Hi, I'd like you to take on a one-hand ratchet cable cutter with insulated grips. It's for fitters who work up poles and in trenches, with one hand on the cable and the other on the tool. They cut copper and aluminium, never steel, up to 32 mm over the sheath. Reckon on about 12 kN between the edges for the thickest copper. I want that from a 350 N squeeze with the hand in the middle of the grips, and in no more than 40 full strokes. Smaller hands must manage too, so it also has to cut with the grips never more than 90 mm apart across the fingers.

It lives in a tool bag, so keep it under 280 mm long when shut and under 750 g, and it has to stay shut in there. If somebody has started on the wrong cable, he must be able to back out at any point of the cut. As the blades wear he should be able to take up the play himself with an ordinary spanner. It'll get rained on and dropped in mud. The grips must meet IEC 60900 for 1000 V. The head can stay bare.

We'd sell about 20,000 a year, and it should cost us no more than 45 euros to make, tooling spread included. We're an ordinary hand-tool works: machining, presses, grinding, plastics moulding and a hardening shop, with regular suppliers for castings, forgings, sintered parts, laser cutting, springs, plating and catalogue hardware. Use whatever suits.

# The design

**What 350 N has to become**

The brief asks for 12,000 / 350 = 34 times the hand's force. The middle of the grip lies about 100 mm from the handle's pivot, so the hand gives 35 N m. The cable's centre sits about 23 mm from the blades' pivot. The ratchet has to supply the rest of the leverage, in many small bites.

Three load cases follow:
- 12 kN between the edges, on the blades and their pivot
- the push of the feed pawl on the blade's teeth
- the 35 N m with which each handle pulls on the head

**A sickle turning on a hook**

A fixed hook with a 16.2 mm radius holds the 32 mm cable. A toothed sickle turns on the hook's tip and closes round it. Both edges are hollow, so the cable can't slide out. The far side of the cable lies about 40 mm from the pivot. Teeth at a radius of 57.6 mm leave about 18 mm there for the sickle's own section.

| Choice | Taken | Alternative | Why it loses |
|---|---|---|---|
| Teeth per full stroke | Two | One | The cut turns the sickle about 130°. At 2.3° a tooth that is 56 strokes, against 40 allowed |
| | | Three | About 10° more swing: the grips would open to about 115 mm across the fingers |
| Fixed side | Hook and handle as two pieces | One flat piece | The grips would lie 6.5 mm out of line, and 350 N would twist the tool with 2.3 N m |
| Sickle | Forged | Cut from plate | The slope behind the curved edge would have to be milled on every blade |
| Insulation | Hard sleeve under a soft grip | Soft grip alone | Nothing stiff inside the guard to stop it folding under a pushing hand |

**Two pawls, and two lengths of stroke**

The moving handle turns on a 6.94 mm pin just outside the sickle's rim. A feed pawl hangs on its short end, 13.3 mm from that pin. Squeezing drives the pawl down against the teeth. A second pawl on the fixed side holds the sickle while the handle returns.

The pawl's line of push passes about 12 mm from the handle's pin when it bites, and about 8.5 mm when the stroke ends. The greatest push is therefore 350 × 100 / 8.5 = 4.1 kN; 4.4 kN allows for a hand a little further out. It is shared by two teeth, each 7 mm wide and about 1.9 mm thick at the root: 4,400 / (2 × 7 × 1.9) = 165 MPa in shear.

The handle swings 24° open from its latched place and 4.8° past it. That takes two teeth. A stroke from about 12° open takes one, which serves small hands. Lugs on the shanks meet at the end of the stroke.

**Backing out**

Both pawls must leave the teeth. A thumb lever on the holding pawl stands above the cover and lifts that one. When the handle opens fully, a nose on the fixed handle pushes the feed pawl's tail and lifts the other without a second lever, but only at a width that smaller hands can't span.

The wrong cable may be a live one, and the thumb lever is bare steel. Before release it must be insulated as the grips are, and worked with the thumb clear of the bare head. The sickle has no spring, so it must also be tested that the cable pushes it open as the tool is drawn off, with no hand on it.

**A head without riveted pins**

The head is a sandwich: the hook's 5.8 mm back wall, a 7.2 mm gap and a 3 mm cover. The handles and pawls lie in the gap. The moving ones are 7 mm thick, which leaves 0.2 mm of side play. The fixed handle, a collar and the spring's post keep the gap.

The handle's pin, the collar and the dowels stand in blind seats, 3 mm deep in the wall and 2 mm in the cover. They are held at both ends and can't come out. Two 5 mm dowels, 14.7 mm apart, carry the fixed handle's moment: 35,000 / 14.7 = 2.4 kN each. The cover also keeps the sickle's rim from being forced away from the hook.

**Blades that stay close**

The pivot screw is keyed to the hook by two flats, so it can't turn with the sickle. Its shoulder ends 0.5 mm short of the back face. The lock nut therefore sets the play, 0.06 mm, and can draw the blades together as they wear. All 12 kN on the screw's 47 mm² would give 255 MPa in shear.

**Materials and processes at 20,000 a year**

The cost aim settles the flat pieces. Both handles and both pawls are blanked from one thickness of strip, where forgings would need four more sets of dies. One sleeve mould and one grip mould serve both handles.

| Pieces | Material | Process | What it asks of the shape |
|---|---|---|---|
| Moving blade | 42CrMo4, 52 to 54 HRC | Forge, mill, hob, harden, grind | 7° draft, stock on rim and faces |
| Fixed blade | 42CrMo4, 52 to 54 HRC | Blank, drill, broach, mill, harden, grind | One flat sliding face |
| Handles | 42CrMo4, 45 HRC | Blank, drill, mill, harden, grind, paint | Rounded corners |
| Pawls | 42CrMo4, 52 to 54 HRC | Blank, ream, mill teeth, harden, grind | A full nose on the blank, rounded root between the teeth |
| Cover | S355 | Press, mill seats, paint | Holes well inside the edge |
| Pivot screw; handle pin, feed pin, dowels | 42CrMo4 | Cold head or cut, harden, grind | Plain diameters |
| Collar | 16MnCr5 | Turn, case harden, grind | Length sets the gap |
| Spring anchor, latch rivet | 23MnB4 | Cold head; turn the anchor's neck | No headed undercuts |
| Latch; its button | 42CrMo4; C10C | Blank and harden; cold head | Flat outline; soft rivet tail |
| Three springs | Spring steel | Coil | Preload when fitted |
| Sleeves | PP | Mould on the handles | 1° draft, holes to locate the tang |
| Grips | TPE | Mould over the sleeves | 3° draft, widest at the parting |

Bought parts are M4 screws and nuts, the M6 lock nut and washer, a curved spring washer under the latch and a grooved pin for the return spring.

**Staying shut**

A latch on the moving handle swings into a notch in the cover's edge and stands there as a strut. The return spring tries to open the handle and so loads the strut along its length. A squeeze frees it.

**Building it from the back wall up**

1. Mould sleeves and grips on both handles. Fit the latch, spring pin and feed pawl to the moving one.
2. Press the anchor into the fixed blade. Add the moving blade, pivot screw, washer and lock nut, and set the play.
3. Stand the dowels, handle pin and collar in their seats.
4. Lay in the fixed handle with its spring, the holding pawl and the moving handle. Hook in the return spring.
5. Fit the cover and the anchor's nut, then the two screws from behind and their nuts.

**Check against the brief**

| Target | Verdict |
|---|---|
| 32 mm copper or aluminium cable | Met for size: the hook is 32.4 mm across. Edge life to be tested |
| 12 kN from 350 N | **Missed in places.** Estimated leverage, averaged over a stroke, is 25 to 45 times before friction, lowest at the start and in the last third. 25 × 350 = 8.8 kN; the full 12 kN would there take 480 N, and more as the pawl bites |
| 40 full strokes | Met as drawn: about 28. To be checked with the smaller offset: 28 × 13.3 / 9.8 = 38 |
| Cuts with grips within 90 mm | Met as drawn: about 80 mm on one-tooth strokes, which doubles their number. To be checked with longer handles: 80 + 30 × sin 15° = 88 mm |
| Under 280 mm | Met: 246 mm, or 276 mm with longer handles |
| Under 750 g | Met as drawn: about 650 g. To be checked with longer handles: about 45 g more strip |
| Stays shut | To be tested. Only friction keeps the latch in its notch; it has no snap |
| Backs out at any point | **Missed on a live cable**, until the thumb lever is insulated and can be worked clear of the bare head, and tests show that the cable pushes the sickle open with no hand on it. Met on a dead one, with two conditions: the handle must open fully, about 99 mm across the fingers, and if the cable springs back on the holding pawl the user squeezes first. For smaller hands it is missed there too, as 99 mm is over their 90 mm: the feed pawl needs a lift that works within that width |
| Play taken up with a spanner | Met: 0.5 mm of take-up, 10 mm nut |
| Rain and mud | To be tested. Steel is coated or greased, but nothing is sealed |
| IEC 60900, 1000 V | To be tested. Insulation is at least 2.2 mm behind the guards |
| 45 euros | Not costed: parts, work and the tooling's share must be summed before release. Shared strip, shared moulds and the pressed cover serve it |

The missed force is the price of two teeth a stroke. Halving the feed pawl's offset would nearly double the force, but would leave only 0.7 mm of steel between its hole and the handle pin's. Before release the offset must come down from 13.3 mm to 13.3 × 25 / 34 = 9.8 mm, with teeth finer in step, and the handles must grow by 30 mm. That adds 30% to the force: about 17% goes to the bite, and friction must be shown to fit in the rest. Full strokes and backing out then open the grips to 99 + 30 × sin 27° = 113 mm, nearly the width that ruled out three teeth, so hands must try it first. The most loaded place is the fork that carries the feed pawl, at an estimated 630 MPa beside the hole for 350 N. At 480 N that becomes about 860 MPa, and with the smaller offset and longer handles 630 × 1.3 × 13.3 / 9.8 = 1,110 MPa at 350 N, so it needs more steel there and is the first thing to test.

The model below has none of these changes yet, nor those to the feed pawl's lift and to the thumb lever, which is still bare steel.

design.py (build123d, millimetres) builds the pieces and their assembly, and ends with product, the parts list, where each made piece names the folder of its shop programs. Its other words: bodies: what moves as one, the first standing still; joins: how the copies of a body hold; joints: a tree, each at 0 in the pose drawn; after: joints that move first; holds_by: the pair that keeps a setting, or hand, or load; flexible: thin and springy; stops: copies that meet at the end of a range; followers: pushed along until they touch; springs: their two ends; order: each copy with the way it comes from, and how far; show: about six seconds of the product at work; stands: false if it is held, hung or bolted down; set: formed after fitting; in_place: wound, tied or threaded where it sits; yearly: how many are made in a year; spec: the ratings, loads, sizes and flows of such a product.

FILE: design.py
from math import cos, radians, sin, tan

from build123d import *


# The flat pieces lie with x along the tool, y toward the fixed handle, and z from the blades' sliding faces toward the cover.
# An outline is a list of corners (x, y, radius); a profile is a list of (radius, z).

# Head: the fixed handle, the collar and the spring anchor are the spacers between back wall and cover
STRIP_T, COVER_T = 7, 3  # handles and pawls as ground, and the cover
WALL_T, GAP = 5.8, 7.2  # the back wall as ground, and the room between it and the cover
FLOAT, MID = (GAP - STRIP_T) / 2, GAP / 2
PAWL_AT, TOP_AT, ANCHOR_AT = (58, 31), (78, 29.5), (61.5, -11.5)  # under the three nuts
HANDLE_AT = (76, 7)  # far enough from the teeth for a stroke of two
SCREWS = [PAWL_AT, TOP_AT]
SCREW_D, SCREW_L, SCREW_HOLE, CLOSE_HOLE = 4, 20, 4.5, 4.3  # ISO 7380 M4, class 10.9, with ISO 4032 nuts; holes ISO 273 medium and fine
PIN_HOLE, PIN_D, PIN_L, PIN_CHAMFER = 7, 6.94, 12, 0.2  # the handle's pin, and the collar that the holding pawl turns on
DOWELS, DOWEL_D, DOWEL_HOLE = [(69.5, 31), (81.5, 22.5)], 5, 5.05  # through the fixed handle; ground to length like the handle's pin, to suit the blind seats
SEATS, WALL_SEAT, COVER_SEAT = [(PIN_HOLE, [PAWL_AT, HANDLE_AT]), (DOWEL_HOLE, DOWELS)], 3, 2  # blind: each pin is shut in and bears at both ends
COLLAR_L = WALL_SEAT + GAP + COVER_SEAT
PIP_AT, PIP_D, PIP_H = (70.5, 6.3), 3, 0.4  # a half-shear, no narrower than the cover is thick
COVER = [(47, 37.5, 5), (48.5, -21.5, 5), (77.4, -13.3, 1), (76.5, -9.6, 0.5), (82.3, -4.6, 10), (88, -1.8, 3), (87.5, 37.5, 6)]

# Fixed blade
HOOK = (12.4, -18.5, 16.2)  # takes a cable of 32 mm
FIXED_BLADE = [(4.2, 10.7, 4), (-11.5, 10.7, 11), (-12.5, -11.3, 20), (10.5, -30.2, 34), (74, -15.5, 5), (86.5, 1, 5), (86.5, 36.3, 5),
               (49.5, 36.3, 4), (49.5, 11.9, 20), HOOK]  # behind the cover and the moving blade
HOOK_EDGE = ([FIXED_BLADE[0], HOOK, (42.8, 6.3, 12), (41, 24, 0)], 0.2)  # the line of the ground bevel, and how far along it starts, clear of the pivot's washer
EDGE_ANGLE, EDGE_DROP, EDGE_REACH = 40, 0.2, 9
RUN_OUT_R = 2  # where each blade's bevel ends by the pivot
LEAD_X, LEAD_Y, LEAD_DROP, LEAD_ANGLE = FIXED_BLADE[-2][0], (22, 38), 0.6, 20  # the ramp that leads the sickle's tip onto the back wall

# Moving blade
BLADE_T, BLADE_PLAY, BLADE_TURN, DRAFT = 7, 0.03, 1.3, 7
MODULE, WHEEL_TEETH, SHIFT, PRESSURE_ANGLE = 0.7, 156, 3.6, 25  # the nearest hob; the shift lays its flanks at 30 degrees
RIM_R, ROOT_R, TOOTH_ANGLE = 57.6, MODULE * (WHEEL_TEETH / 2 + SHIFT - 1.25), 360 / WHEEL_TEETH
FLANK, GAP_FLOOR, FIRST_GAP, GAPS = 30, 0.4, -29.5 * TOOTH_ANGLE, 71
SICKLE = [(-2.6, 55.2, 2), (-14, -10, 11), (10, -14, 0), (18, -35, 0), (18, -56, 0), (70, -56, 0), (70, 65, 0), (5, 65, 0)]
THROAT = [(-0.5, -17, 0), (8, 0, 4), (5.8, 14.3, 8), (19.5, 15.3, 14), (29, 9, 12), (33, -2, 25), (41.5, -14.5, 14), (34.5, -34, 28),
          (20, -43.5, 4), (20.5, -53, 3.5), (32, -53, 0), (10, -65, 0)]
CREST = [(-1.5, -17, 0), (6.5, 0, 4), (-3, 23.5, 12), (19.5, 28.5, 22), (37, 18.5, 20), (45.5, 1, 25), (48, -14, 14), (37, -35.5, 28),
         (20.8, -44.3, 3), (21.3, -52.2, 3), (32, -52.3, 0), (10, -65, 0)]
SICKLE_EDGE = ([*THROAT[1:5], (33.7, -4, 12), (31, -18, 0)], 0.11)  # the line of the ground bevel, and how far along it starts
EDGE_LAND, RIM_STOCK = 1.5, 1.6  # as forged, before the edge is ground and the teeth are cut
PANEL_R, PANEL_DEPTH, POCKET_DRAFT = 54, 1, 30
PANEL = [(6, 65, 0), (0, 31, 2), (20, 36, 34), (43, 24, 34), (53, 1, 30), (48.5, -23, 45), (31, -42.5, 1), (36, -48, 0), (70, -30, 0), (70, 65, 0)]
CRESCENT, CRESCENT_Z, FORGE_R = [(-4, 7.3, 2.5), (9, 7, 2.5), (22, 20, 2.5), (10, 26.5, 15), (-2, 22, 7)], 4, 2
FACETS = [((-4, -6), -95, 25), ((25.5, -46.5), -150, 35)]  # heel and tip: where the slope starts, its way and its angle

# Pivot screw: two flats key it to the fixed blade, and its shoulder ends short, so that the ISO 10511 M6 nut sets the blades' play and takes up wear
PIVOT_HOLE, PIVOT_D, PIVOT_THREAD, PIVOT_L, THREAD_L, WASHER_T = 8, 7.96, 6, 23, 9.5, 1.6
KEYED_D, KEYED_W, FLATS_W, TAKE_UP = 8.05, 7.05, 6.95, 0.5  # the fixed blade's hole, the flats, and how far the nut can draw
HEAD_Z = BLADE_T + 2 * BLADE_PLAY
SHOULDER_L, FLATS_Z = HEAD_Z + WALL_T - TAKE_UP, TAKE_UP - HEAD_Z
HEAD_D, HEAD_RIM, HEAD_H = 10.8, 2.2, 3.6
CROSS_L, CROSS_W, CROSS_CORE, CROSS_DEPTH = 6, 1.1, 0.7, 2.8  # the header's punch has straight sides

# Handles: the moving one is drawn parallel to the fixed one, about its pin
AXIS_Y, MOUTH_X, GRIP_Y = 14.3, 105.5, 17.2  # the grips' line of symmetry, their mouths and their partings
PARALLEL, SHUT, OPEN = 3, 4.8, -24  # degrees from latched: the grips lie parallel, the lugs meet, the fork meets the fixed handle
SHANK = [(-15.5, -10, 6), (-9.2, -10, 1.5), (-10.9, -16.85, 2.75), (-3.7, -16.85, 2.75), (-5.4, -10.3, 1.5), (-1, -7.4, 3)]  # from the mouth, with the stop lug
TANG = [(3, -6, 6), (47, -5.8, 60), (74, -2.5, 80), (121, -1.5, 2.5), (121, 4.9, 2.5), (72, 5.9, 80), (42, 3.2, 60), (20, 4.5, 40), (0, 4.8, 0)]
KEY_AT, KEY_D = (14, -0.8), 4  # the sleeve is moulded through this hole
SUPPORTS, SUPPORT_D, SUPPORT_PIN = [(58, 0.1), (104, 1.7)], 2.5, 4  # stepped pins of the sleeve's mould hold the tang here
TANG_HOLES = [(KEY_D, [KEY_AT]), (SUPPORT_D, SUPPORTS)]
FIXED_HEAD = [(63.9, 36.3, 1), (65.5, 21.3, 2.5), (62.3, 19.2, 0.8), (68.5, 13, 1.2), (71.3, 17.3, 5), (84, 17.5, 8)]  # its nose lifts the feed pawl and stops the open handle
STEP_X = 87  # up to here the fixed handle fills the gap
MOVING_HEAD = [(8.4, 3.7, 6), (0, 16, 9), (-9.3, 2.4, 3.2), (-17.7, 1.5, 4.7), (-17.7, -7.7, 4.7), (-5, -7.7, 2.1), (-3.8, -14.6, 1.5), (5, -14, 20), (14.5, -15.7, 8),
               (27.5, -15.7, 3)]  # a hub round the handle's pin, and an eye round the feed pin
FORK, FORK_W = [(-6.4, -17, 0), (-9.7, 9, 0)], 3  # the floor of the slot
FEED_PIN, FEED_PIN_D, FEED_HOLE = (-13, -3), 4.92, 5  # loose in the fork, between back wall and cover

# Pawls, about their pivots: each is blanked with a full nose, in which two teeth are milled
PAWL_TIP, PAWL_LAND, PAWL_PITCH, PAWL_ROOT_R = 56.4, 57.95, 2.3, 0.2  # about the blade's pivot
RUN = (PAWL_LAND - PAWL_TIP) * tan(radians(FLANK))
TOOTH = [(PAWL_TIP, RUN, 0), (PAWL_TIP, PAWL_PITCH - RUN, 0), (PAWL_LAND, PAWL_PITCH, 0), (PAWL_LAND, 8, 0), (50, 8, 0)]
FEED_ANGLE, HOLD_ANGLE = BLADE_TURN - 2 * TOOTH_ANGLE, BLADE_TURN + 7 * TOOTH_ANGLE  # where the pawls stand in the teeth
FEED_PAWL = [(-7.6, -5.3, 1.5), (-7.6, -11, 1.5), (-4, -11, 2), (-1, -10.2, 1), (-2.2, -6.8, 2.5), (4.9, -1.85, 4.3), (3.4, 6.5, 4.5), (0.3, 8.2, 0.8),
             (-4.3, 1.5, 4.3), (-4.3, -3.2, 2)]  # nose, spring seat and the cam of the lifting tail
TONGUE_T, TONGUE_WAY, TONGUE_FROM = 2.8, 47, -5.2  # the feed pawl is as wide as the teeth, and thinner only where it enters the fork
HOLDING_PAWL = [(-6.6, -10.8, 1.5), (-4.9, -16.8, 1.5), (-1.3, -15.8, 1.5), (1.1, -9, 3), (5.8, -8.7, 1), (5.8, 4, 20), (5.4, 12, 20), (4, 18, 2), (0, 17.5, 2),
                (-0.5, 6, 2), (-5.7, 4.5, 4.5), (-5.7, -3.5, 5), (-3.9, -8.3, 3)]
PAWL_SPRING_D, SPRING_HOLE = 3, 3.3
FEED_SEAT, FEED_WIRE, FEED_SPRING_L = (-14, -11), 0.3, 22
HOLD_SEAT, HOLD_WIRE, HOLD_SPRING_L = (63.8, 24.5), 0.5, 11

# Latch, about its rivet
LATCH_ON, LATCH_T, LATCH_SWING = (17.6, -11.9), 1.5, 115
WAVE_D, WAVE_BORE, WAVE_T, WAVE_H, WAVE_GAP = 9, 4.3, 0.4, 0.9, 0.7  # the bowed washer presses with about 70 N
LATCH = [(3.3, 5.3, 4), (-10.5, 1, 10), (-16.4, -3.8, 0.5), (-15.7, -6.6, 0.5), (-14, -6.8, 0.5), (-11.7, -11.4, 3.6), (-6, -8.9, 3.6), (-5.3, -5.2, 1.5), (5.2, -3.2, 4)]
BUTTON_AT, BUTTON_D, BUTTON_H = (-10, -5.8), 7.5, 3
RIVET_D, RIVET_HOLE, RIVET_SHOULDER, LATCH_HOLE, TAIL_D, TAIL_H = 2.9, 3, 4, 4.2, 4.5, 1
RIVET_HEAD = [(0, -0.8), (1.1, -0.8), (1.1, 0.7), (2.1, 0.8), (2.4, 1.3), (2.9, 1.3), (3.2, 0.9), (3.2, 0)]

# Return spring, hooked on a round-head grooved pin (ISO 8746) in the handle and in the neck of the anchor
STUD_ON, STUD_D, STUD_L, STUD_HEAD_D, STUD_HEAD_H = (24.5, -15.7), 3, 10, 5.4, 1.8
STUD_NECK = 3.8  # the coiler's hooks lie on the spring's axis, so the pin stands further out
ANCHOR_HOLE, ANCHOR_FOOT, ANCHOR_D, ANCHOR_HEAD = 6.5, 6.53, 6.4, (9, 1.8)  # pressed in from behind; its M4 end takes the lower nut
ANCHOR_NECK, NECK_W, ANCHOR_TIP = 4.2, 1.4, SCREW_L - WALL_T
RETURN_D, RETURN_WIRE = 6, 0.8
RETURN_HOOKS = (5.4, 3.2)  # inside: the anchor's hook is drawn out, so that the end coil clears the post; the stud's is plain

# Sleeve: the hard insulation, moulded on the tang before the soft grip
SLEEVE_X, SLEEVE_WALL, SLEEVE_T, SLEEVE_R, SLEEVE_DRAFT = 4, 1.4, 12, 3, 1
CORE_AT, CORE_T, CORE_H, CORE_W, CORE_R = (14.2, 4), 2.4, 22.6, 28.6, 10  # the plate that stiffens the guard
SPINE_X = (27, 122)  # here the sleeve rises to form the ribbed back, on which it rests in the grip's mould

# Grip, from its mouth: a section is (half width, inner y, outer y, inner radius, outer radius)
NECK, GUARD, GRIP_DRAFT = (8.3, -9.2, 7, 1.2, 2.5), (16.5, -8.8, 17.6, 1.2, 12), 3
FLARE = [(0, -0.06), (1, 0), (3, 0.02), (5.5, 0.08), (8, 0.2), (9.8, 0.37), (11, 0.57), (11.7, 0.78), (12.1, 0.9), (12.7, 0.98), (13.6, 1), (14.8, 1), (15.8, 0.99)]  # x, and how far from neck to guard
GUARD_BACK = [(16.7, 0.91), (17.1, 0.74), (17.3, 0.5), (17.7, 0.22), (18.5, 0.06), (19.5, 0)]  # x, and how far from hand to guard
HAND = [(19.5, 9.5, -9, 7.5, 3.5, 6), (30, 9.5, -8.8, 7, 3.5, 6), (41, 9.7, -8.8, 6.3, 3.5, 6), (53, 10, -8.1, 7.2, 3.5, 6.5), (65, 10.3, -6.6, 8.3, 3.5, 7),
        (77, 10.3, -5.4, 8.6, 3.5, 7), (89, 10, -4.8, 8.2, 3.5, 7), (101, 9.8, -4.6, 7.8, 3.5, 6.5), (111, 9.7, -4.4, 7.8, 3.3, 6), (118.5, 9.4, -4.1, 7.6, 3, 5.5),
        (123.5, 8.3, -3.5, 6.6, 2.7, 4.5), (126.5, 6.2, -2.6, 4.9, 2, 3.5), (128, 3.2, -1.2, 1.9, 0.9, 1.2)]  # x and section
EARS, EAR_T, EAR_W, EAR_L, EAR_R = [(13.3, -7.8), (15.7, 7.8)], 2.3, 13.6, 7, 3  # x and z: the guard runs on toward the other grip in two staggered ears
GROOVE_R, GROOVE_DEPTH, GROOVE_BOW = 5, 0.25, 40
RIBS_X, FLUTES_Z, FLUTE_X = range(52, 95, 7), (-2.3, 2.3), (46, 58, 76, 94, 108)  # across the back, and along the inner face
DRILL_POINT = 118


def turned(corners, angle, to=(0, 0)):
    """Corners turned about the origin, then moved."""
    c, s = cos(radians(angle)), sin(radians(angle))
    return [(to[0] + x * c - y * s, to[1] + x * s + y * c, *r) for x, y, *r in corners]


def mirrored(corners):
    return [(x, -y, *r) for x, y, *r in corners]


PAWL_CUT = [(PAWL_LAND, 0, PAWL_ROOT_R), *TOOTH, *mirrored(TOOTH)[::-1]]
FIXED_GRIP, MOVING_GRIP = (MOUTH_X, AXIS_Y + GRIP_Y), (MOUTH_X - HANDLE_AT[0], AXIS_Y - GRIP_Y - HANDLE_AT[1])
FIXED_HANDLE = FIXED_HEAD + turned(SHANK + TANG, 0, FIXED_GRIP)
MOVING_HANDLE = MOVING_HEAD + turned(mirrored(SHANK + TANG), 0, MOVING_GRIP)[::-1]
FIXED_HOLES = [*[(d, turned(places, 0, FIXED_GRIP)) for d, places in TANG_HOLES], (SCREW_HOLE, [TOP_AT]), (DOWEL_HOLE, DOWELS)]
MOVING_HOLES = [*[(d, turned(mirrored(places), 0, MOVING_GRIP)) for d, places in TANG_HOLES], (RIVET_HOLE, [LATCH_ON]), (PIN_HOLE, [(0, 0)]), (FEED_HOLE, [FEED_PIN])]
FEED_AT, LATCH_AT = turned([FEED_PIN, LATCH_ON], -PARALLEL, HANDLE_AT)


def outline(corners):
    with BuildSketch(mode=Mode.PRIVATE) as sketch:
        with BuildLine():
            FilletPolyline([c[:2] for c in corners], radius=[c[2] for c in corners], close=True)
        make_face()
    face = sketch.face()
    return face if face.normal_at().Z > 0 else -face


def edge_line(corners, start):
    with BuildLine(mode=Mode.PRIVATE) as line:
        FilletPolyline([c[:2] for c in corners], radius=[c[2] for c in corners[1:-1]])
    return line.wire().trim(start, 1)


def bevel(edge, side):
    """What the wheel takes off along an edge: the metal lies to its left and above it (side 1), or to its right and below (-1)."""
    line, rise = edge_line(*edge), tan(radians(EDGE_ANGLE))
    with BuildPart(mode=Mode.PRIVATE) as ground:
        with BuildSketch(Plane(line @ 0, x_dir=Vector(0, 0, side).cross(line % 0), z_dir=line % 0)):
            Polygon((-0.6, -0.6 * rise - EDGE_DROP), (EDGE_REACH, EDGE_REACH * rise - EDGE_DROP), (-0.6, EDGE_REACH * rise), align=None)
        sweep(path=line)
        fillet(ground.edges().filter_by(GeomType.LINE).sort_by_distance(line @ 0)[0], RUN_OUT_R)
    return ground.part


def blank(corners, thickness, holes=()):
    """A piece of strip with through holes, each a diameter and its places."""
    with BuildPart(mode=Mode.PRIVATE) as plate:
        with BuildSketch():
            add(outline(corners))
            for d, places in holes:
                with Locations(*places):
                    Circle(d / 2, mode=Mode.SUBTRACT)
        extrude(amount=thickness)
    return plate.part


def round_piece(profile):
    with BuildPart(mode=Mode.PRIVATE) as piece:
        with BuildSketch(Plane.XZ):
            Polygon(*profile, align=None)
        revolve(axis=Axis.Z)
    return piece.part


def dome(d, h, z=0):
    with BuildPart(mode=Mode.PRIVATE) as cap:
        with BuildSketch(Plane.XZ):
            with BuildLine():
                Polyline((0, z + h), (0, z), (d / 2, z))
                TangentArc((0, z + h), (d / 2, z), tangent=(1, 0))
            make_face()
        revolve(axis=Axis.Z)
    return cap.part


def ring(d, wall, length):
    """A washer, or the room that a coil spring takes."""
    return round_piece([(d / 2 - wall, 0), (d / 2, 0), (d / 2, length), (d / 2 - wall, length)])


def dowel(d, length, lead):
    return round_piece([(0, 0), (d / 2 - lead, 0), (d / 2, lead), (d / 2, length - lead), (d / 2 - lead, length), (0, length)])


def seats(depth):
    """The blind seats of the pins, from z = 0 to depth."""
    with BuildPart(mode=Mode.PRIVATE) as holes:
        with BuildSketch():
            for d, places in SEATS:
                with Locations(*places):
                    Circle(d / 2)
        extrude(amount=depth)
        fillet(holes.edges().filter_by_position(Axis.Z, depth, depth), PIN_CHAMFER)
    return holes.part


def drilled(d, start, way, depth, z=STRIP_T / 2):
    """A blind hole, with the drill's point."""
    point = d / 2 / tan(radians(DRILL_POINT / 2))
    return Plane((*start, z), z_dir=way) * round_piece([(0, 0), (d / 2, 0), (d / 2, depth), (0, depth + point)])


def sickle(stock=0.0):
    """The moving blade as forged, with stock on both faces."""
    top = BLADE_T + 1.5
    with BuildPart(mode=Mode.PRIVATE) as crescent:
        extrude(Pos(Z=CRESCENT_Z) * outline(CRESCENT), top - CRESCENT_Z, taper=-POCKET_DRAFT)
        fillet(crescent.edges().group_by(Axis.Z)[0], FORGE_R)
    with BuildPart(mode=Mode.PRIVATE) as forging:
        with BuildSketch(Plane.XY.offset(-stock)):
            add(outline(SICKLE))
            Circle(RIM_R + RIM_STOCK, mode=Mode.INTERSECT)
        extrude(amount=BLADE_T + 2 * stock, taper=DRAFT)
        # the throat, and the slope behind its edge
        throat, crest, lean = outline(THROAT), outline(CREST), tan(radians(DRAFT))
        levels = [(throat, -1.5, (-1.5 - EDGE_LAND) * lean), (throat, EDGE_LAND, 0), (crest, BLADE_T, 0), (crest, top, 1.5 * lean)]
        loft([Pos(Z=z) * (Face(face.outer_wire().offset_2d(out, Kind.INTERSECTION)) if out else face) for face, z, out in levels], ruled=True, mode=Mode.SUBTRACT)
        # the sunk panel, which runs on as a groove in the tail, and the crescent by the pivot
        with BuildSketch(Plane.XY.offset(BLADE_T - PANEL_DEPTH)) as panel:
            add(outline(PANEL))
            Circle(PANEL_R, mode=Mode.INTERSECT)
            fillet(panel.vertices().sort_by(Axis.Y)[-1], 1.5)
        extrude(amount=top - BLADE_T + PANEL_DEPTH, taper=-POCKET_DRAFT, mode=Mode.SUBTRACT)
        add(crescent.part, mode=Mode.SUBTRACT)
        for at, way, angle in FACETS:
            with Locations(Pos(*at, BLADE_T) * Rot(Z=way) * Rot(Y=angle) * Pos(3, 0, 3)):
                Box(14, 22, 6, mode=Mode.SUBTRACT)
    return forging.part


def make_moving_blade():
    with BuildPart() as blade:
        add(sickle())
        Cylinder(RIM_R, 3 * BLADE_T, mode=Mode.INTERSECT)
        with BuildSketch():
            depth = RIM_R - ROOT_R
            floor, mouth = GAP_FLOOR / 2, GAP_FLOOR / 2 + depth * tan(radians(FLANK))
            with PolarLocations(ROOT_R, GAPS, FIRST_GAP, GAPS * TOOTH_ANGLE):
                Polygon((0, -floor), (depth, -mouth), (depth, mouth), (0, floor), align=None)
            Circle(PIVOT_HOLE / 2)
        extrude(amount=BLADE_T, mode=Mode.SUBTRACT)
        add(bevel(SICKLE_EDGE, 1), mode=Mode.SUBTRACT)
    return blade.part


def keyed_hole():
    with BuildSketch(mode=Mode.PRIVATE) as hole:
        Circle(KEYED_D / 2)
        Rectangle(KEYED_W, 2 * KEYED_D, mode=Mode.INTERSECT)
    return hole.face()


def make_fixed_blade():
    with BuildPart() as blade:
        with Locations((0, 0, -WALL_T)):
            add(blank(FIXED_BLADE, WALL_T, [(SCREW_HOLE, SCREWS), (ANCHOR_HOLE, [ANCHOR_AT])]))
        extrude(keyed_hole(), -WALL_T, mode=Mode.SUBTRACT)
        add(seats(-WALL_SEAT), mode=Mode.SUBTRACT)
        add(bevel(HOOK_EDGE, -1), mode=Mode.SUBTRACT)
        with Locations(Pos(LEAD_X, LEAD_Y[0], -LEAD_DROP) * Rot(Y=-LEAD_ANGLE)):
            Box(6, LEAD_Y[1] - LEAD_Y[0], 2, align=(Align.CENTER, Align.MIN, Align.MIN), mode=Mode.SUBTRACT)
    return blade.part

def make_cover():
    with BuildPart() as cover:
        add(blank(COVER, COVER_T, [(CLOSE_HOLE, [*SCREWS, ANCHOR_AT])]))
        add(seats(COVER_SEAT), mode=Mode.SUBTRACT)
        for z, mode in ((COVER_T, Mode.ADD), (0, Mode.SUBTRACT)):  # the pip, pressed up from inside
            with Locations((*PIP_AT, z + PIP_H / 2)):
                Cylinder(PIP_D / 2, PIP_H, mode=mode)
    return cover.part


def make_fixed_handle():
    with BuildPart() as handle:
        add(blank(FIXED_HANDLE, GAP, FIXED_HOLES))
        with Locations((STEP_X, 0, 0), (STEP_X, 0, GAP)):
            Box(150, 100, 2 * FLOAT, align=(Align.MIN, Align.CENTER, Align.CENTER), mode=Mode.SUBTRACT)
        add(drilled(SPRING_HOLE, HOLD_SEAT, (1, 0, 0), HOLD_SPRING_L, MID), mode=Mode.SUBTRACT)
    return handle.part

def make_moving_handle():
    with BuildPart() as handle:
        add(blank(MOVING_HANDLE, STRIP_T, MOVING_HOLES))
        with BuildSketch(Plane.XY.offset(STRIP_T / 2)):
            add(outline([*FORK, (-20, FORK[1][1], 0), (-20, FORK[0][1], 0)]))
        extrude(amount=FORK_W / 2, both=True, mode=Mode.SUBTRACT)
        add(drilled(SPRING_HOLE, FEED_SEAT, (1, 0, 0), FEED_SPRING_L), mode=Mode.SUBTRACT)
        add(drilled(STUD_D, STUD_ON, (0, 1, 0), STUD_L - STUD_NECK + 1), mode=Mode.SUBTRACT)
    return handle.part


def pawl(corners, hole, pivot, angle):
    with BuildPart(mode=Mode.PRIVATE) as toothed:
        add(blank(corners, STRIP_T, [(hole, [(0, 0)])]))
        extrude(outline(turned(PAWL_CUT, angle, (-pivot[0], -pivot[1]))), STRIP_T, mode=Mode.SUBTRACT)
    return toothed.part


def make_feed_pawl():
    with BuildPart() as feed:
        add(pawl(FEED_PAWL, FEED_HOLE, FEED_AT, FEED_ANGLE))
        with Locations(*[Rot(Z=TONGUE_WAY) * Pos(TONGUE_FROM, 0, z) for z in (0, STRIP_T)]):
            Box(20, 20, STRIP_T - TONGUE_T, align=(Align.MIN, Align.CENTER, Align.CENTER), mode=Mode.SUBTRACT)
    return feed.part


def make_holding_pawl():
    return pawl(HOLDING_PAWL, PIN_HOLE, PAWL_AT, HOLD_ANGLE)


def make_latch():
    return blank(LATCH, LATCH_T, [(LATCH_HOLE, [(0, 0)]), (RIVET_HOLE, [BUTTON_AT])])


def make_collar():
    with BuildPart() as collar:
        add(dowel(PIN_D, COLLAR_L, PIN_CHAMFER))
        Hole(CLOSE_HOLE / 2)
    return collar.part


def make_handle_pin():
    return dowel(PIN_D, PIN_L, PIN_CHAMFER)


def make_dowel():
    return dowel(DOWEL_D, PIN_L, PIN_CHAMFER)


def make_feed_pin():
    return dowel(FEED_PIN_D, STRIP_T, PIN_CHAMFER)


def make_spring_anchor():
    foot, body, r = ANCHOR_FOOT / 2, ANCHOR_D / 2, SCREW_D / 2
    with BuildPart() as anchor:
        add(round_piece([(0, -WALL_T), (foot, -WALL_T), (foot, -0.3), (body, 0), (body, GAP), (r, GAP), (r, ANCHOR_TIP - 0.4), (r - 0.4, ANCHOR_TIP), (0, ANCHOR_TIP)]))
        add(Pos(Z=MID - NECK_W / 2) * ring(ANCHOR_D, (ANCHOR_D - ANCHOR_NECK) / 2, NECK_W), mode=Mode.SUBTRACT)
        add(Rot(X=180) * dome(*ANCHOR_HEAD, WALL_T))
    return anchor.part


def cross():
    a, b = CROSS_L / 2, CROSS_W / 2
    return [p for k in range(4) for p in turned([(a, -b), (a, b), (b + CROSS_CORE, b), (b, b + CROSS_CORE)], 90 * k)]


def make_pivot_screw():
    r, shoulder = PIVOT_THREAD / 2, PIVOT_D / 2
    with BuildPart() as screw:
        add(round_piece([(0, -PIVOT_L), (r - 0.6, -PIVOT_L), (r, 0.6 - PIVOT_L), (r, -SHOULDER_L), (shoulder, -SHOULDER_L), (shoulder, 0),
                         (HEAD_D / 2, 0), (HEAD_D / 2, HEAD_RIM), (0, HEAD_RIM)]))
        add(dome(HEAD_D, HEAD_H - HEAD_RIM, HEAD_RIM))
        with BuildSketch(Plane.XY.offset(FLATS_Z)):
            with GridLocations(FLATS_W + 2, 0, 2, 1):
                Rectangle(2, PIVOT_D)
        extrude(amount=-WALL_T, mode=Mode.SUBTRACT)
        with BuildSketch(Plane.XY.offset(HEAD_H)):
            Polygon(*cross(), align=None)
        extrude(amount=-CROSS_DEPTH, mode=Mode.SUBTRACT)
    return screw.part


def tail(z):
    """The profile of a rivet's end, set under z."""
    return [(RIVET_D / 2, z), (TAIL_D / 2, z), (TAIL_D / 2, z - TAIL_H / 2), (RIVET_D / 2, z - TAIL_H), (0, z - TAIL_H)]


def make_latch_rivet():
    step = -LATCH_T - WAVE_GAP
    return round_piece([*RIVET_HEAD, (RIVET_SHOULDER / 2, 0), (RIVET_SHOULDER / 2, step), (RIVET_D / 2, step), *tail(step - STRIP_T)])


def make_latch_button():
    with BuildPart() as button:
        add(dome(BUTTON_D, BUTTON_H))
        add(round_piece([(0, 0), (RIVET_D / 2, 0), *tail(-LATCH_T)]))
    return button.part


def section(x, half, inner, outer, inner_r, outer_r):
    """Across the grip: widest at the parting, with draft to both sides, and a crowned back."""
    near, far = (half - abs(y) * tan(radians(GRIP_DRAFT)) for y in (inner, outer))
    side = [(outer - far * tan(radians(SLEEVE_DRAFT)), far, outer_r), (0, half, 0), (inner, near, inner_r)]
    return Plane.YZ.offset(x) * outline([(outer, 0, 0), *side, *mirrored(side)[::-1]])


def tang():
    """The end of a handle, as it stands in the moulds."""
    return Pos(Z=-STRIP_T / 2) * blank(SHANK + TANG + [(SHANK[0][0], TANG[-1][1], 0)], STRIP_T, TANG_HOLES)


def skin(body, x, z, side):
    """The y of the body's outer (1) or inner (-1) face."""
    return side * max(side * point.Y for point, _ in body.find_intersection_points(Axis((x, 0, z), (0, 1, 0))))


def ear():
    with BuildPart(mode=Mode.PRIVATE) as tab:
        with BuildSketch(Plane.XZ):
            Rectangle(EAR_T, EAR_W)
        extrude(amount=EAR_L, taper=GRIP_DRAFT)
        fillet(tab.edges().group_by(Axis.Y)[0].filter_by(Axis.X), EAR_R)
        fillet([e for e in tab.edges() if e.center().Y < -0.1 and abs(e.center().X) > 0.1], 0.6)
    return tab.part


def hand_loft():
    return loft([section(*row) for row in HAND], mode=Mode.PRIVATE)


def grip_body():
    with BuildPart(mode=Mode.PRIVATE) as grip:
        hand = hand_loft()
        add(hand)
        lift = GROOVE_R - GROOVE_DEPTH
        with Locations(*[(x, skin(hand, x, 0.1, 1) + lift - GROOVE_BOW) for x in RIBS_X]):
            Torus(GROOVE_BOW, GROOVE_R, rotation=(0, 90, 0), mode=Mode.SUBTRACT)
        with BuildLine(mode=Mode.PRIVATE) as flute:
            Spline([(x, skin(hand, x, 0, -1) - lift - 0.6 * (x in FLUTE_X[::4])) for x in FLUTE_X])
        groove = Solid.sweep(Face(Wire.make_circle(GROOVE_R, Plane(flute.line @ 0, z_dir=flute.line % 0))), flute.wire())
        with Locations(*[(0, 0, z) for z in FLUTES_Z]):
            add(groove, mode=Mode.SUBTRACT)
        # the neck, the guard and its ears
        loft([section(x, *(a + f * (b - a) for a, b in zip(root, GUARD))) for root, rows in ((NECK, FLARE), (HAND[0][1:], GUARD_BACK)) for x, f in rows])
        tab = ear()
        with Locations(*[(x, GUARD[1] + 1.5, z) for x, z in EARS]):
            add(tab)
    return grip.part


def sleeve_body():
    """The sleeve without the tang's room, and with its spine too high."""
    with BuildPart(mode=Mode.PRIVATE) as sleeve:
        with BuildSketch():
            add(outline([(0, TANG[0][1], 0), *TANG[1:]]))
            offset(amount=SLEEVE_WALL)
            split(bisect_by=Plane.YZ.offset(SLEEVE_X))
        extrude(amount=SLEEVE_T / 2, both=True, taper=SLEEVE_DRAFT)
        sides = sleeve.edges().group_by(Axis.Z)
        fillet([e for e in sides[0] + sides[-1] if e.center().X > SLEEVE_X + 1], SLEEVE_R)
        with BuildSketch():
            with Locations(CORE_AT):
                Rectangle(CORE_T, CORE_H)
        extrude(amount=CORE_W / 2, both=True, taper=SLEEVE_DRAFT)
        fillet([e for e in sleeve.edges().filter_by(Axis.X) if e.center().Y > CORE_AT[1] and abs(e.center().Z) > SLEEVE_T], CORE_R)
        with BuildSketch(Plane.XZ):
            with Locations((sum(SPINE_X) / 2, 0)):
                SlotOverall(SPINE_X[1] - SPINE_X[0], SLEEVE_T)
        extrude(amount=-12)
        with Locations(*SUPPORTS):
            Cylinder(SUPPORT_PIN / 2, 2 * SLEEVE_T, mode=Mode.SUBTRACT)
    return sleeve.part


def make_sleeve():
    with BuildPart() as sleeve:
        add(sleeve_body())
        add(grip_body(), mode=Mode.INTERSECT)
        add(tang(), mode=Mode.SUBTRACT)
    return sleeve.part


def make_grip():
    with BuildPart() as grip:
        add(grip_body())
        add(sleeve_body(), mode=Mode.SUBTRACT)
        add(tang(), mode=Mode.SUBTRACT)
    return grip.part


# Standard parts
def make_cover_screw():
    r = SCREW_D / 2
    with BuildPart() as screw:
        add(round_piece([(0, -SCREW_L), (r - 0.45, -SCREW_L), (r, 0.48 - SCREW_L), (r, 0), (3.8, 0), (3.8, 0.35), (3.45, 0.9), (1.55, 2.2), (0, 2.2)]))
        with BuildSketch(Plane.XY.offset(2.2)):
            RegularPolygon(1.25, 6, major_radius=False)
        extrude(amount=-1.3, mode=Mode.SUBTRACT)
    return screw.part


def make_nut(d, flats, height, insert=0.0):
    r, edge = flats / 2, 0.06 * flats
    with BuildPart() as nut:
        with BuildSketch():
            RegularPolygon(r, 6, major_radius=False)
        extrude(amount=height)
        add(round_piece([(0, 0), (r, 0), (1.16 * r, edge), (1.16 * r, height - edge), (r, height), (0, height)]), mode=Mode.INTERSECT)
        if insert:
            add(round_piece([(0, height), (0.94 * r, height), (0.8 * r, height + insert), (0, height + insert)]))
        Hole(d / 2)
    return nut.part


def make_wave_washer():
    rise = WAVE_H - WAVE_T
    bow = (WAVE_D**2 / 4 + rise**2) / (2 * rise)
    with BuildPart() as washer:
        with BuildSketch(Plane.XZ):
            with Locations((0, rise - bow)):
                Circle(bow + WAVE_T)
                Circle(bow, mode=Mode.SUBTRACT)
        extrude(amount=WAVE_D, both=True)
        add(Pos(Z=-1) * ring(WAVE_D, (WAVE_D - WAVE_BORE) / 2, 3), mode=Mode.INTERSECT)
    return washer.part


def make_stud():
    with BuildPart() as stud:
        add(dome(STUD_HEAD_D, STUD_HEAD_H))
        Cylinder(STUD_D / 2, STUD_L, align=(Align.CENTER, Align.CENTER, Align.MAX))
    return stud.part


# Places: the tool stands on edge, latched, with its cover toward -y
TOOL = Pos(Z=52.5) * Rot(X=90)
HANDLE = TOOL * Pos(*HANDLE_AT, FLOAT) * Rot(Z=-PARALLEL)
LATCH_Z = FLOAT + STRIP_T + WAVE_GAP
STUD_AT = turned([(STUD_ON[0], STUD_ON[1] - STUD_NECK + RETURN_WIRE / 2)], -PARALLEL, HANDLE_AT)[0]
RETURN_WAY = (Vector(STUD_AT) - Vector(ANCHOR_AT)).normalized()
RETURN_FROM, RETURN_TO = (Vector(*p, MID) + way * RETURN_WAY * (d + RETURN_WIRE) / 2 for p, d, way in ((ANCHOR_AT, ANCHOR_NECK, -1), (STUD_AT, STUD_D, 1)))
RETURN_L = round((RETURN_TO - RETURN_FROM).length, 1)

if __name__ == "__main__":
    sleeve, grip, screw, nut, pin = make_sleeve(), make_grip(), make_cover_screw(), make_nut(SCREW_D, 7, 3.2), make_dowel()
    assembly = Compound(children=[
        TOOL * make_fixed_blade(),  # Fixed blade-1
        TOOL * Pos(Z=BLADE_PLAY) * Rot(Z=BLADE_TURN) * make_moving_blade(),  # Moving blade-1
        TOOL * Pos(Z=HEAD_Z) * make_pivot_screw(),  # Pivot screw-1
        TOOL * Pos(Z=-WALL_T - WASHER_T) * ring(12, 2.8, WASHER_T),  # Pivot washer-1
        TOOL * Pos(Z=-WALL_T - WASHER_T) * Rot(X=180) * make_nut(PIVOT_THREAD, 10, 5.2, 1.8),  # Pivot nut-1
        TOOL * Pos(Z=GAP) * make_cover(),  # Cover-1
        TOOL * Pos(*PAWL_AT, -WALL_SEAT) * make_collar(),  # Collar-1
        *[TOOL * Pos(*at, -WALL_T) * Rot(X=180) * screw for at in SCREWS],  # Cover screw
        *[TOOL * Pos(*at, GAP + COVER_T) * Rot(Z=turn) * nut for at, turn in zip([*SCREWS, ANCHOR_AT], (15, 55, 50))],  # Cover nut
        *[TOOL * Pos(*at, -WALL_SEAT) * pin for at in DOWELS],  # Dowel
        TOOL * Pos(ANCHOR_AT) * make_spring_anchor(),  # Spring anchor-1
        TOOL * make_fixed_handle(),  # Fixed handle-1
        TOOL * Pos(*FIXED_GRIP, MID) * sleeve,  # Sleeve-1
        TOOL * Pos(*FIXED_GRIP, MID) * grip,  # Grip-1
        TOOL * Pos(*PAWL_AT, FLOAT) * make_holding_pawl(),  # Holding pawl-1
        TOOL * Pos(*HOLD_SEAT, MID) * Rot(Y=90) * ring(PAWL_SPRING_D, HOLD_WIRE, HOLD_SPRING_L),  # Holding spring-1
        TOOL * Pos(*HANDLE_AT, -WALL_SEAT) * make_handle_pin(),  # Handle pin-1
        HANDLE * make_moving_handle(),  # Moving handle-1
        HANDLE * Pos(*MOVING_GRIP, STRIP_T / 2) * Rot(X=180) * sleeve,  # Sleeve-2
        HANDLE * Pos(*MOVING_GRIP, STRIP_T / 2) * Rot(X=180) * grip,  # Grip-2
        TOOL * Pos(*FEED_AT, FLOAT) * make_feed_pawl(),  # Feed pawl-1
        HANDLE * Pos(FEED_PIN) * make_feed_pin(),  # Feed pin-1
        HANDLE * Pos(*FEED_SEAT, STRIP_T / 2) * Rot(Y=90) * ring(PAWL_SPRING_D, FEED_WIRE, FEED_SPRING_L),  # Feed spring-1
        HANDLE * Pos(STUD_ON[0], STUD_ON[1] - STUD_NECK, STRIP_T / 2) * Rot(X=90) * make_stud(),  # Spring stud-1
        TOOL * Location(Plane(RETURN_FROM, x_dir=RETURN_WAY.rotate(Axis.Z, 90), z_dir=RETURN_WAY)) * ring(RETURN_D, RETURN_WIRE, RETURN_L),  # Return spring-1
        TOOL * Pos(*LATCH_AT, LATCH_Z) * make_latch(),  # Latch-1
        TOOL * Pos(*LATCH_AT, LATCH_Z + LATCH_T) * Pos(BUTTON_AT) * make_latch_button(),  # Latch button-1
        TOOL * Pos(*LATCH_AT, LATCH_Z + LATCH_T) * make_latch_rivet(),  # Latch rivet-1
        HANDLE * Pos(*LATCH_ON, STRIP_T + (WAVE_GAP - WAVE_H) / 2) * make_wave_washer(),  # Wave washer-1
    ])


def at(x, y, z=MID, place=TOOL):
    return [round(v, 3) for v in (place * Pos(x, y, z)).position]


def stroke(tooth, teeth, bite, opened):
    """The handle opens, the feed pawl bites and drives the blade a little past a tooth, and the holding pawl takes it."""
    moves = [(opened, tooth - teeth, 0.15), (bite, tooth - teeth, 0.05), (0, tooth, 0.12 * teeth), (SHUT, tooth + 0.4, 0.06), (0, tooth, 0.04)]
    return [{"move": {"squeeze": squeeze, "blade": at_tooth * TOOTH_ANGLE + 0.25}, "seconds": seconds} for squeeze, at_tooth, seconds in moves]


FRONT, BACK = [0, -1, 0], [0, 1, 0]
product = {
    "name": "Insulated ratchet cable cutter",
    "yearly": 20000,

    "pieces": {
        "Fixed blade": {"folder": "fixed_blade", "material": "alloy steel 42CrMo4", "finish": "blackened steel"},
        "Moving blade": {"folder": "moving_blade", "material": "alloy steel 42CrMo4", "finish": "blackened steel"},
        "Pivot screw": {"folder": "pivot_screw", "material": "alloy steel 42CrMo4", "finish": "zinc steel"},
        "Cover": {"folder": "cover", "material": "structural steel S355", "finish": "black paint"},
        "Collar": {"folder": "collar", "material": "case-hardening steel 16MnCr5", "finish": "blackened steel"},
        "Fixed handle": {"folder": "fixed_handle", "material": "alloy steel 42CrMo4", "finish": "black paint"},
        "Moving handle": {"folder": "moving_handle", "material": "alloy steel 42CrMo4", "finish": "black paint"},
        "Sleeve": {"folder": "sleeve", "material": "PP", "finish": "#e03a30 plastic"},
        "Grip": {"folder": "grip", "material": "TPE", "finish": "#e03a30 plastic"},
        "Handle pin": {"folder": "handle_pin", "material": "alloy steel 42CrMo4", "finish": "blackened steel"},
        "Dowel": {"folder": "dowel", "material": "alloy steel 42CrMo4", "finish": "steel"},
        "Holding pawl": {"folder": "holding_pawl", "material": "alloy steel 42CrMo4", "finish": "zinc steel"},
        "Feed pawl": {"folder": "feed_pawl", "material": "alloy steel 42CrMo4", "finish": "blackened steel"},
        "Latch": {"folder": "latch", "material": "alloy steel 42CrMo4", "finish": "zinc steel"},
        "Latch button": {"folder": "latch_button", "material": "cold-heading steel C10C", "finish": "zinc steel", "set": True},
        "Latch rivet": {"folder": "latch_rivet", "material": "bolt steel 23MnB4", "finish": "zinc steel", "set": True},
        "Feed pin": {"folder": "feed_pin", "material": "alloy steel 42CrMo4", "finish": "steel"},
        "Spring anchor": {"folder": "spring_anchor", "material": "bolt steel 23MnB4", "finish": "zinc steel"},
        "Holding spring": {"folder": "holding_spring", "material": "spring steel", "finish": "steel"},
        "Feed spring": {"folder": "feed_spring", "material": "spring steel", "finish": "steel"},
        "Return spring": {"folder": "return_spring", "material": "spring steel", "finish": "steel"},
        "Cover screw": {"bought": f"ISO7380 M{SCREW_D}x{SCREW_L}", "finish": "zinc steel"},
        "Cover nut": {"bought": f"ISO4032 M{SCREW_D}", "finish": "blackened steel"},  # set with threadlocker, which the joins leave out
        "Pivot nut": {"bought": f"ISO10511 M{PIVOT_THREAD}"},
        "Pivot washer": {"bought": f"ISO7089 M{PIVOT_THREAD}"},
        "Wave washer": {"bought": f"curved spring washer {WAVE_BORE} x {WAVE_D} x {WAVE_T}, {WAVE_H} high", "finish": "steel", "material": "spring steel", "grams": 0.15, "flexible": True},
        "Spring stud": {"bought": f"round head grooved pin ISO 8746 {STUD_D} x {STUD_L}", "finish": "nickel", "material": "steel", "grams": 0.6},
    },
    "bodies": {
        "frame": ["Fixed blade-1"],
        "blade": ["Moving blade-1"],
        "handle": ["Moving handle-1", "Sleeve-2", "Grip-2", "Feed pin-1", "Feed spring-1", "Spring stud-1", "Latch rivet-1", "Wave washer-1"],
        "feed pawl": ["Feed pawl-1"],
        "holding pawl": ["Holding pawl-1"],
        "latch": ["Latch-1", "Latch button-1"],
    },
    "joins": [
        ["Sleeve-1", "Fixed handle-1", "overmould"], ["Sleeve-2", "Moving handle-1", "overmould"], ["Grip-1", "Sleeve-1", "overmould"], ["Grip-2", "Sleeve-2", "overmould"],
        ["Spring anchor-1", "Fixed blade-1", "press"],
        ["Spring stud-1", "Moving handle-1", "press"], ["Latch rivet-1", "Moving handle-1", "stake"], ["Latch button-1", "Latch-1", "stake"],
    ],

    "joints": [
        {"name": "blade", "type": "hinge", "on": "frame", "moves": "blade", "at": at(0, 0), "axis": BACK, "holds_by": ["Holding pawl-1", "Moving blade-1"]},
        {"name": "squeeze", "type": "hinge", "on": "frame", "moves": "handle", "at": at(*HANDLE_AT), "axis": FRONT, "range": [OPEN, SHUT], "after": {"latch": 60}},  # the latch bars opening only
        {"name": "feed", "type": "hinge", "on": "handle", "moves": "feed pawl", "at": at(*FEED_AT), "axis": FRONT, "range": [-10.5, 38]},
        {"name": "release", "type": "hinge", "on": "frame", "moves": "holding pawl", "at": at(*PAWL_AT), "axis": FRONT, "range": [-3, 10.8]},
        {"name": "latch", "type": "hinge", "on": "handle", "moves": "latch", "at": at(*LATCH_AT), "axis": FRONT, "range": [0, LATCH_SWING],
         "holds_by": ["Wave washer-1", "Latch-1"]},
    ],
    "stops": [
        {"joint": "squeeze", "at": SHUT, "between": ["Moving handle-1", "Fixed handle-1"]},
        {"joint": "squeeze", "at": OPEN, "between": ["Moving handle-1", "Fixed handle-1"]},
    ],
    "followers": [
        {"joint": "feed", "between": ["Feed pawl-1", "Moving blade-1", "Fixed handle-1"], "toward": -1},
        {"joint": "release", "between": ["Holding pawl-1", "Moving blade-1"], "toward": -1},
    ],
    "springs": [
        {"copy": "Holding spring-1", "from": ["holding pawl", at(*HOLD_SEAT)], "to": ["frame", at(HOLD_SEAT[0] + HOLD_SPRING_L, HOLD_SEAT[1])]},
        {"copy": "Feed spring-1", "from": ["feed pawl", at(*FEED_SEAT, STRIP_T / 2, HANDLE)], "to": ["handle", at(FEED_SEAT[0] + FEED_SPRING_L, FEED_SEAT[1], STRIP_T / 2, HANDLE)]},
        {"copy": "Return spring-1", "from": ["frame", at(*RETURN_FROM)], "to": ["handle", at(*RETURN_TO)]},
    ],
    "order": [
        {"put": ["Fixed blade-1"]},
        {"put": ["Spring anchor-1"], "from": BACK, "travel": 25},
        {"put": ["Moving blade-1"], "from": FRONT, "travel": 20},
        {"put": ["Pivot screw-1"], "from": FRONT, "travel": 25},
        {"put": ["Pivot washer-1"], "from": BACK, "travel": 15},
        {"put": ["Pivot nut-1"], "from": BACK, "travel": 15},
        {"put": ["Dowel-1", "Dowel-2", "Handle pin-1", "Collar-1"], "from": FRONT, "travel": 15},
        {"group": "fixed handle", "steps": [
            {"put": ["Fixed handle-1"]},
            {"put": ["Sleeve-1"], "from": [1, 0, 0], "travel": 125},  # sleeves and grips are injection moulded in place
            {"put": ["Grip-1"], "in_place": "poured"},
            {"put": ["Holding spring-1"], "from": [-1, 0, 0], "travel": 15}]},
        {"put": ["@fixed handle"], "from": FRONT, "travel": 25},
        {"put": ["Holding pawl-1"], "from": FRONT, "travel": 20},
        {"group": "latch", "steps": [{"put": ["Latch-1"]}, {"put": ["Latch button-1"], "from": FRONT, "travel": 8}]},
        {"group": "moving handle", "steps": [
            {"put": ["Moving handle-1"]},
            {"put": ["Sleeve-2"], "from": [cos(radians(PARALLEL)), 0, -sin(radians(PARALLEL))], "travel": 125},
            {"put": ["Grip-2"], "in_place": "poured"},
            {"put": ["Spring stud-1"], "from": [-sin(radians(PARALLEL)), 0, -cos(radians(PARALLEL))], "travel": 12},
            {"put": ["Wave washer-1"], "from": FRONT, "travel": 8},
            {"put": ["@latch"], "from": FRONT, "travel": 15},
            {"put": ["Latch rivet-1"], "from": FRONT, "travel": 20},
            {"put": ["Feed spring-1"], "from": [-cos(radians(PARALLEL)), 0, sin(radians(PARALLEL))], "travel": 20},
            {"put": ["Feed pawl-1"], "from": [-1, 0, 0], "travel": 20},
            {"put": ["Feed pin-1"], "from": FRONT, "travel": 12}]},
        {"put": ["@moving handle"], "from": FRONT, "travel": 35},
        {"put": ["Return spring-1"], "from": [0, 0, -1], "travel": 20},
        {"put": ["Cover-1"], "from": FRONT, "travel": 15},
        {"put": ["Cover nut-3"], "from": FRONT, "travel": 10},
        {"put": ["Cover screw-1", "Cover screw-2"], "from": BACK, "travel": 25},
        {"put": ["Cover nut-1", "Cover nut-2"], "from": FRONT, "travel": 10},
    ],
    "show": [
        {"move": {"latch": 60}, "seconds": 0.4},
        {"move": {"squeeze": OPEN}, "seconds": 0.4},
        {"move": {"release": 10.5}, "seconds": 0.2},
        {"move": {"blade": -140, "release": 10.5}, "seconds": 0.9},
        {"move": {"blade": 24 * TOOTH_ANGLE + 0.25}, "seconds": 1},
        *[step for tooth in (26, 28, 30) for step in stroke(tooth, 2, -21, OPEN)],
        *[step for tooth in (31, 32, 33) for step in stroke(tooth, 1, -11, -13)],
    ],
    "spec": {"size": [250, None, None], "grams": 650, "loads": [{"joint": "squeeze", "newtons": 350}]},  # the load squeezes the grips; it never pulls them apart
    "stands": False,
}
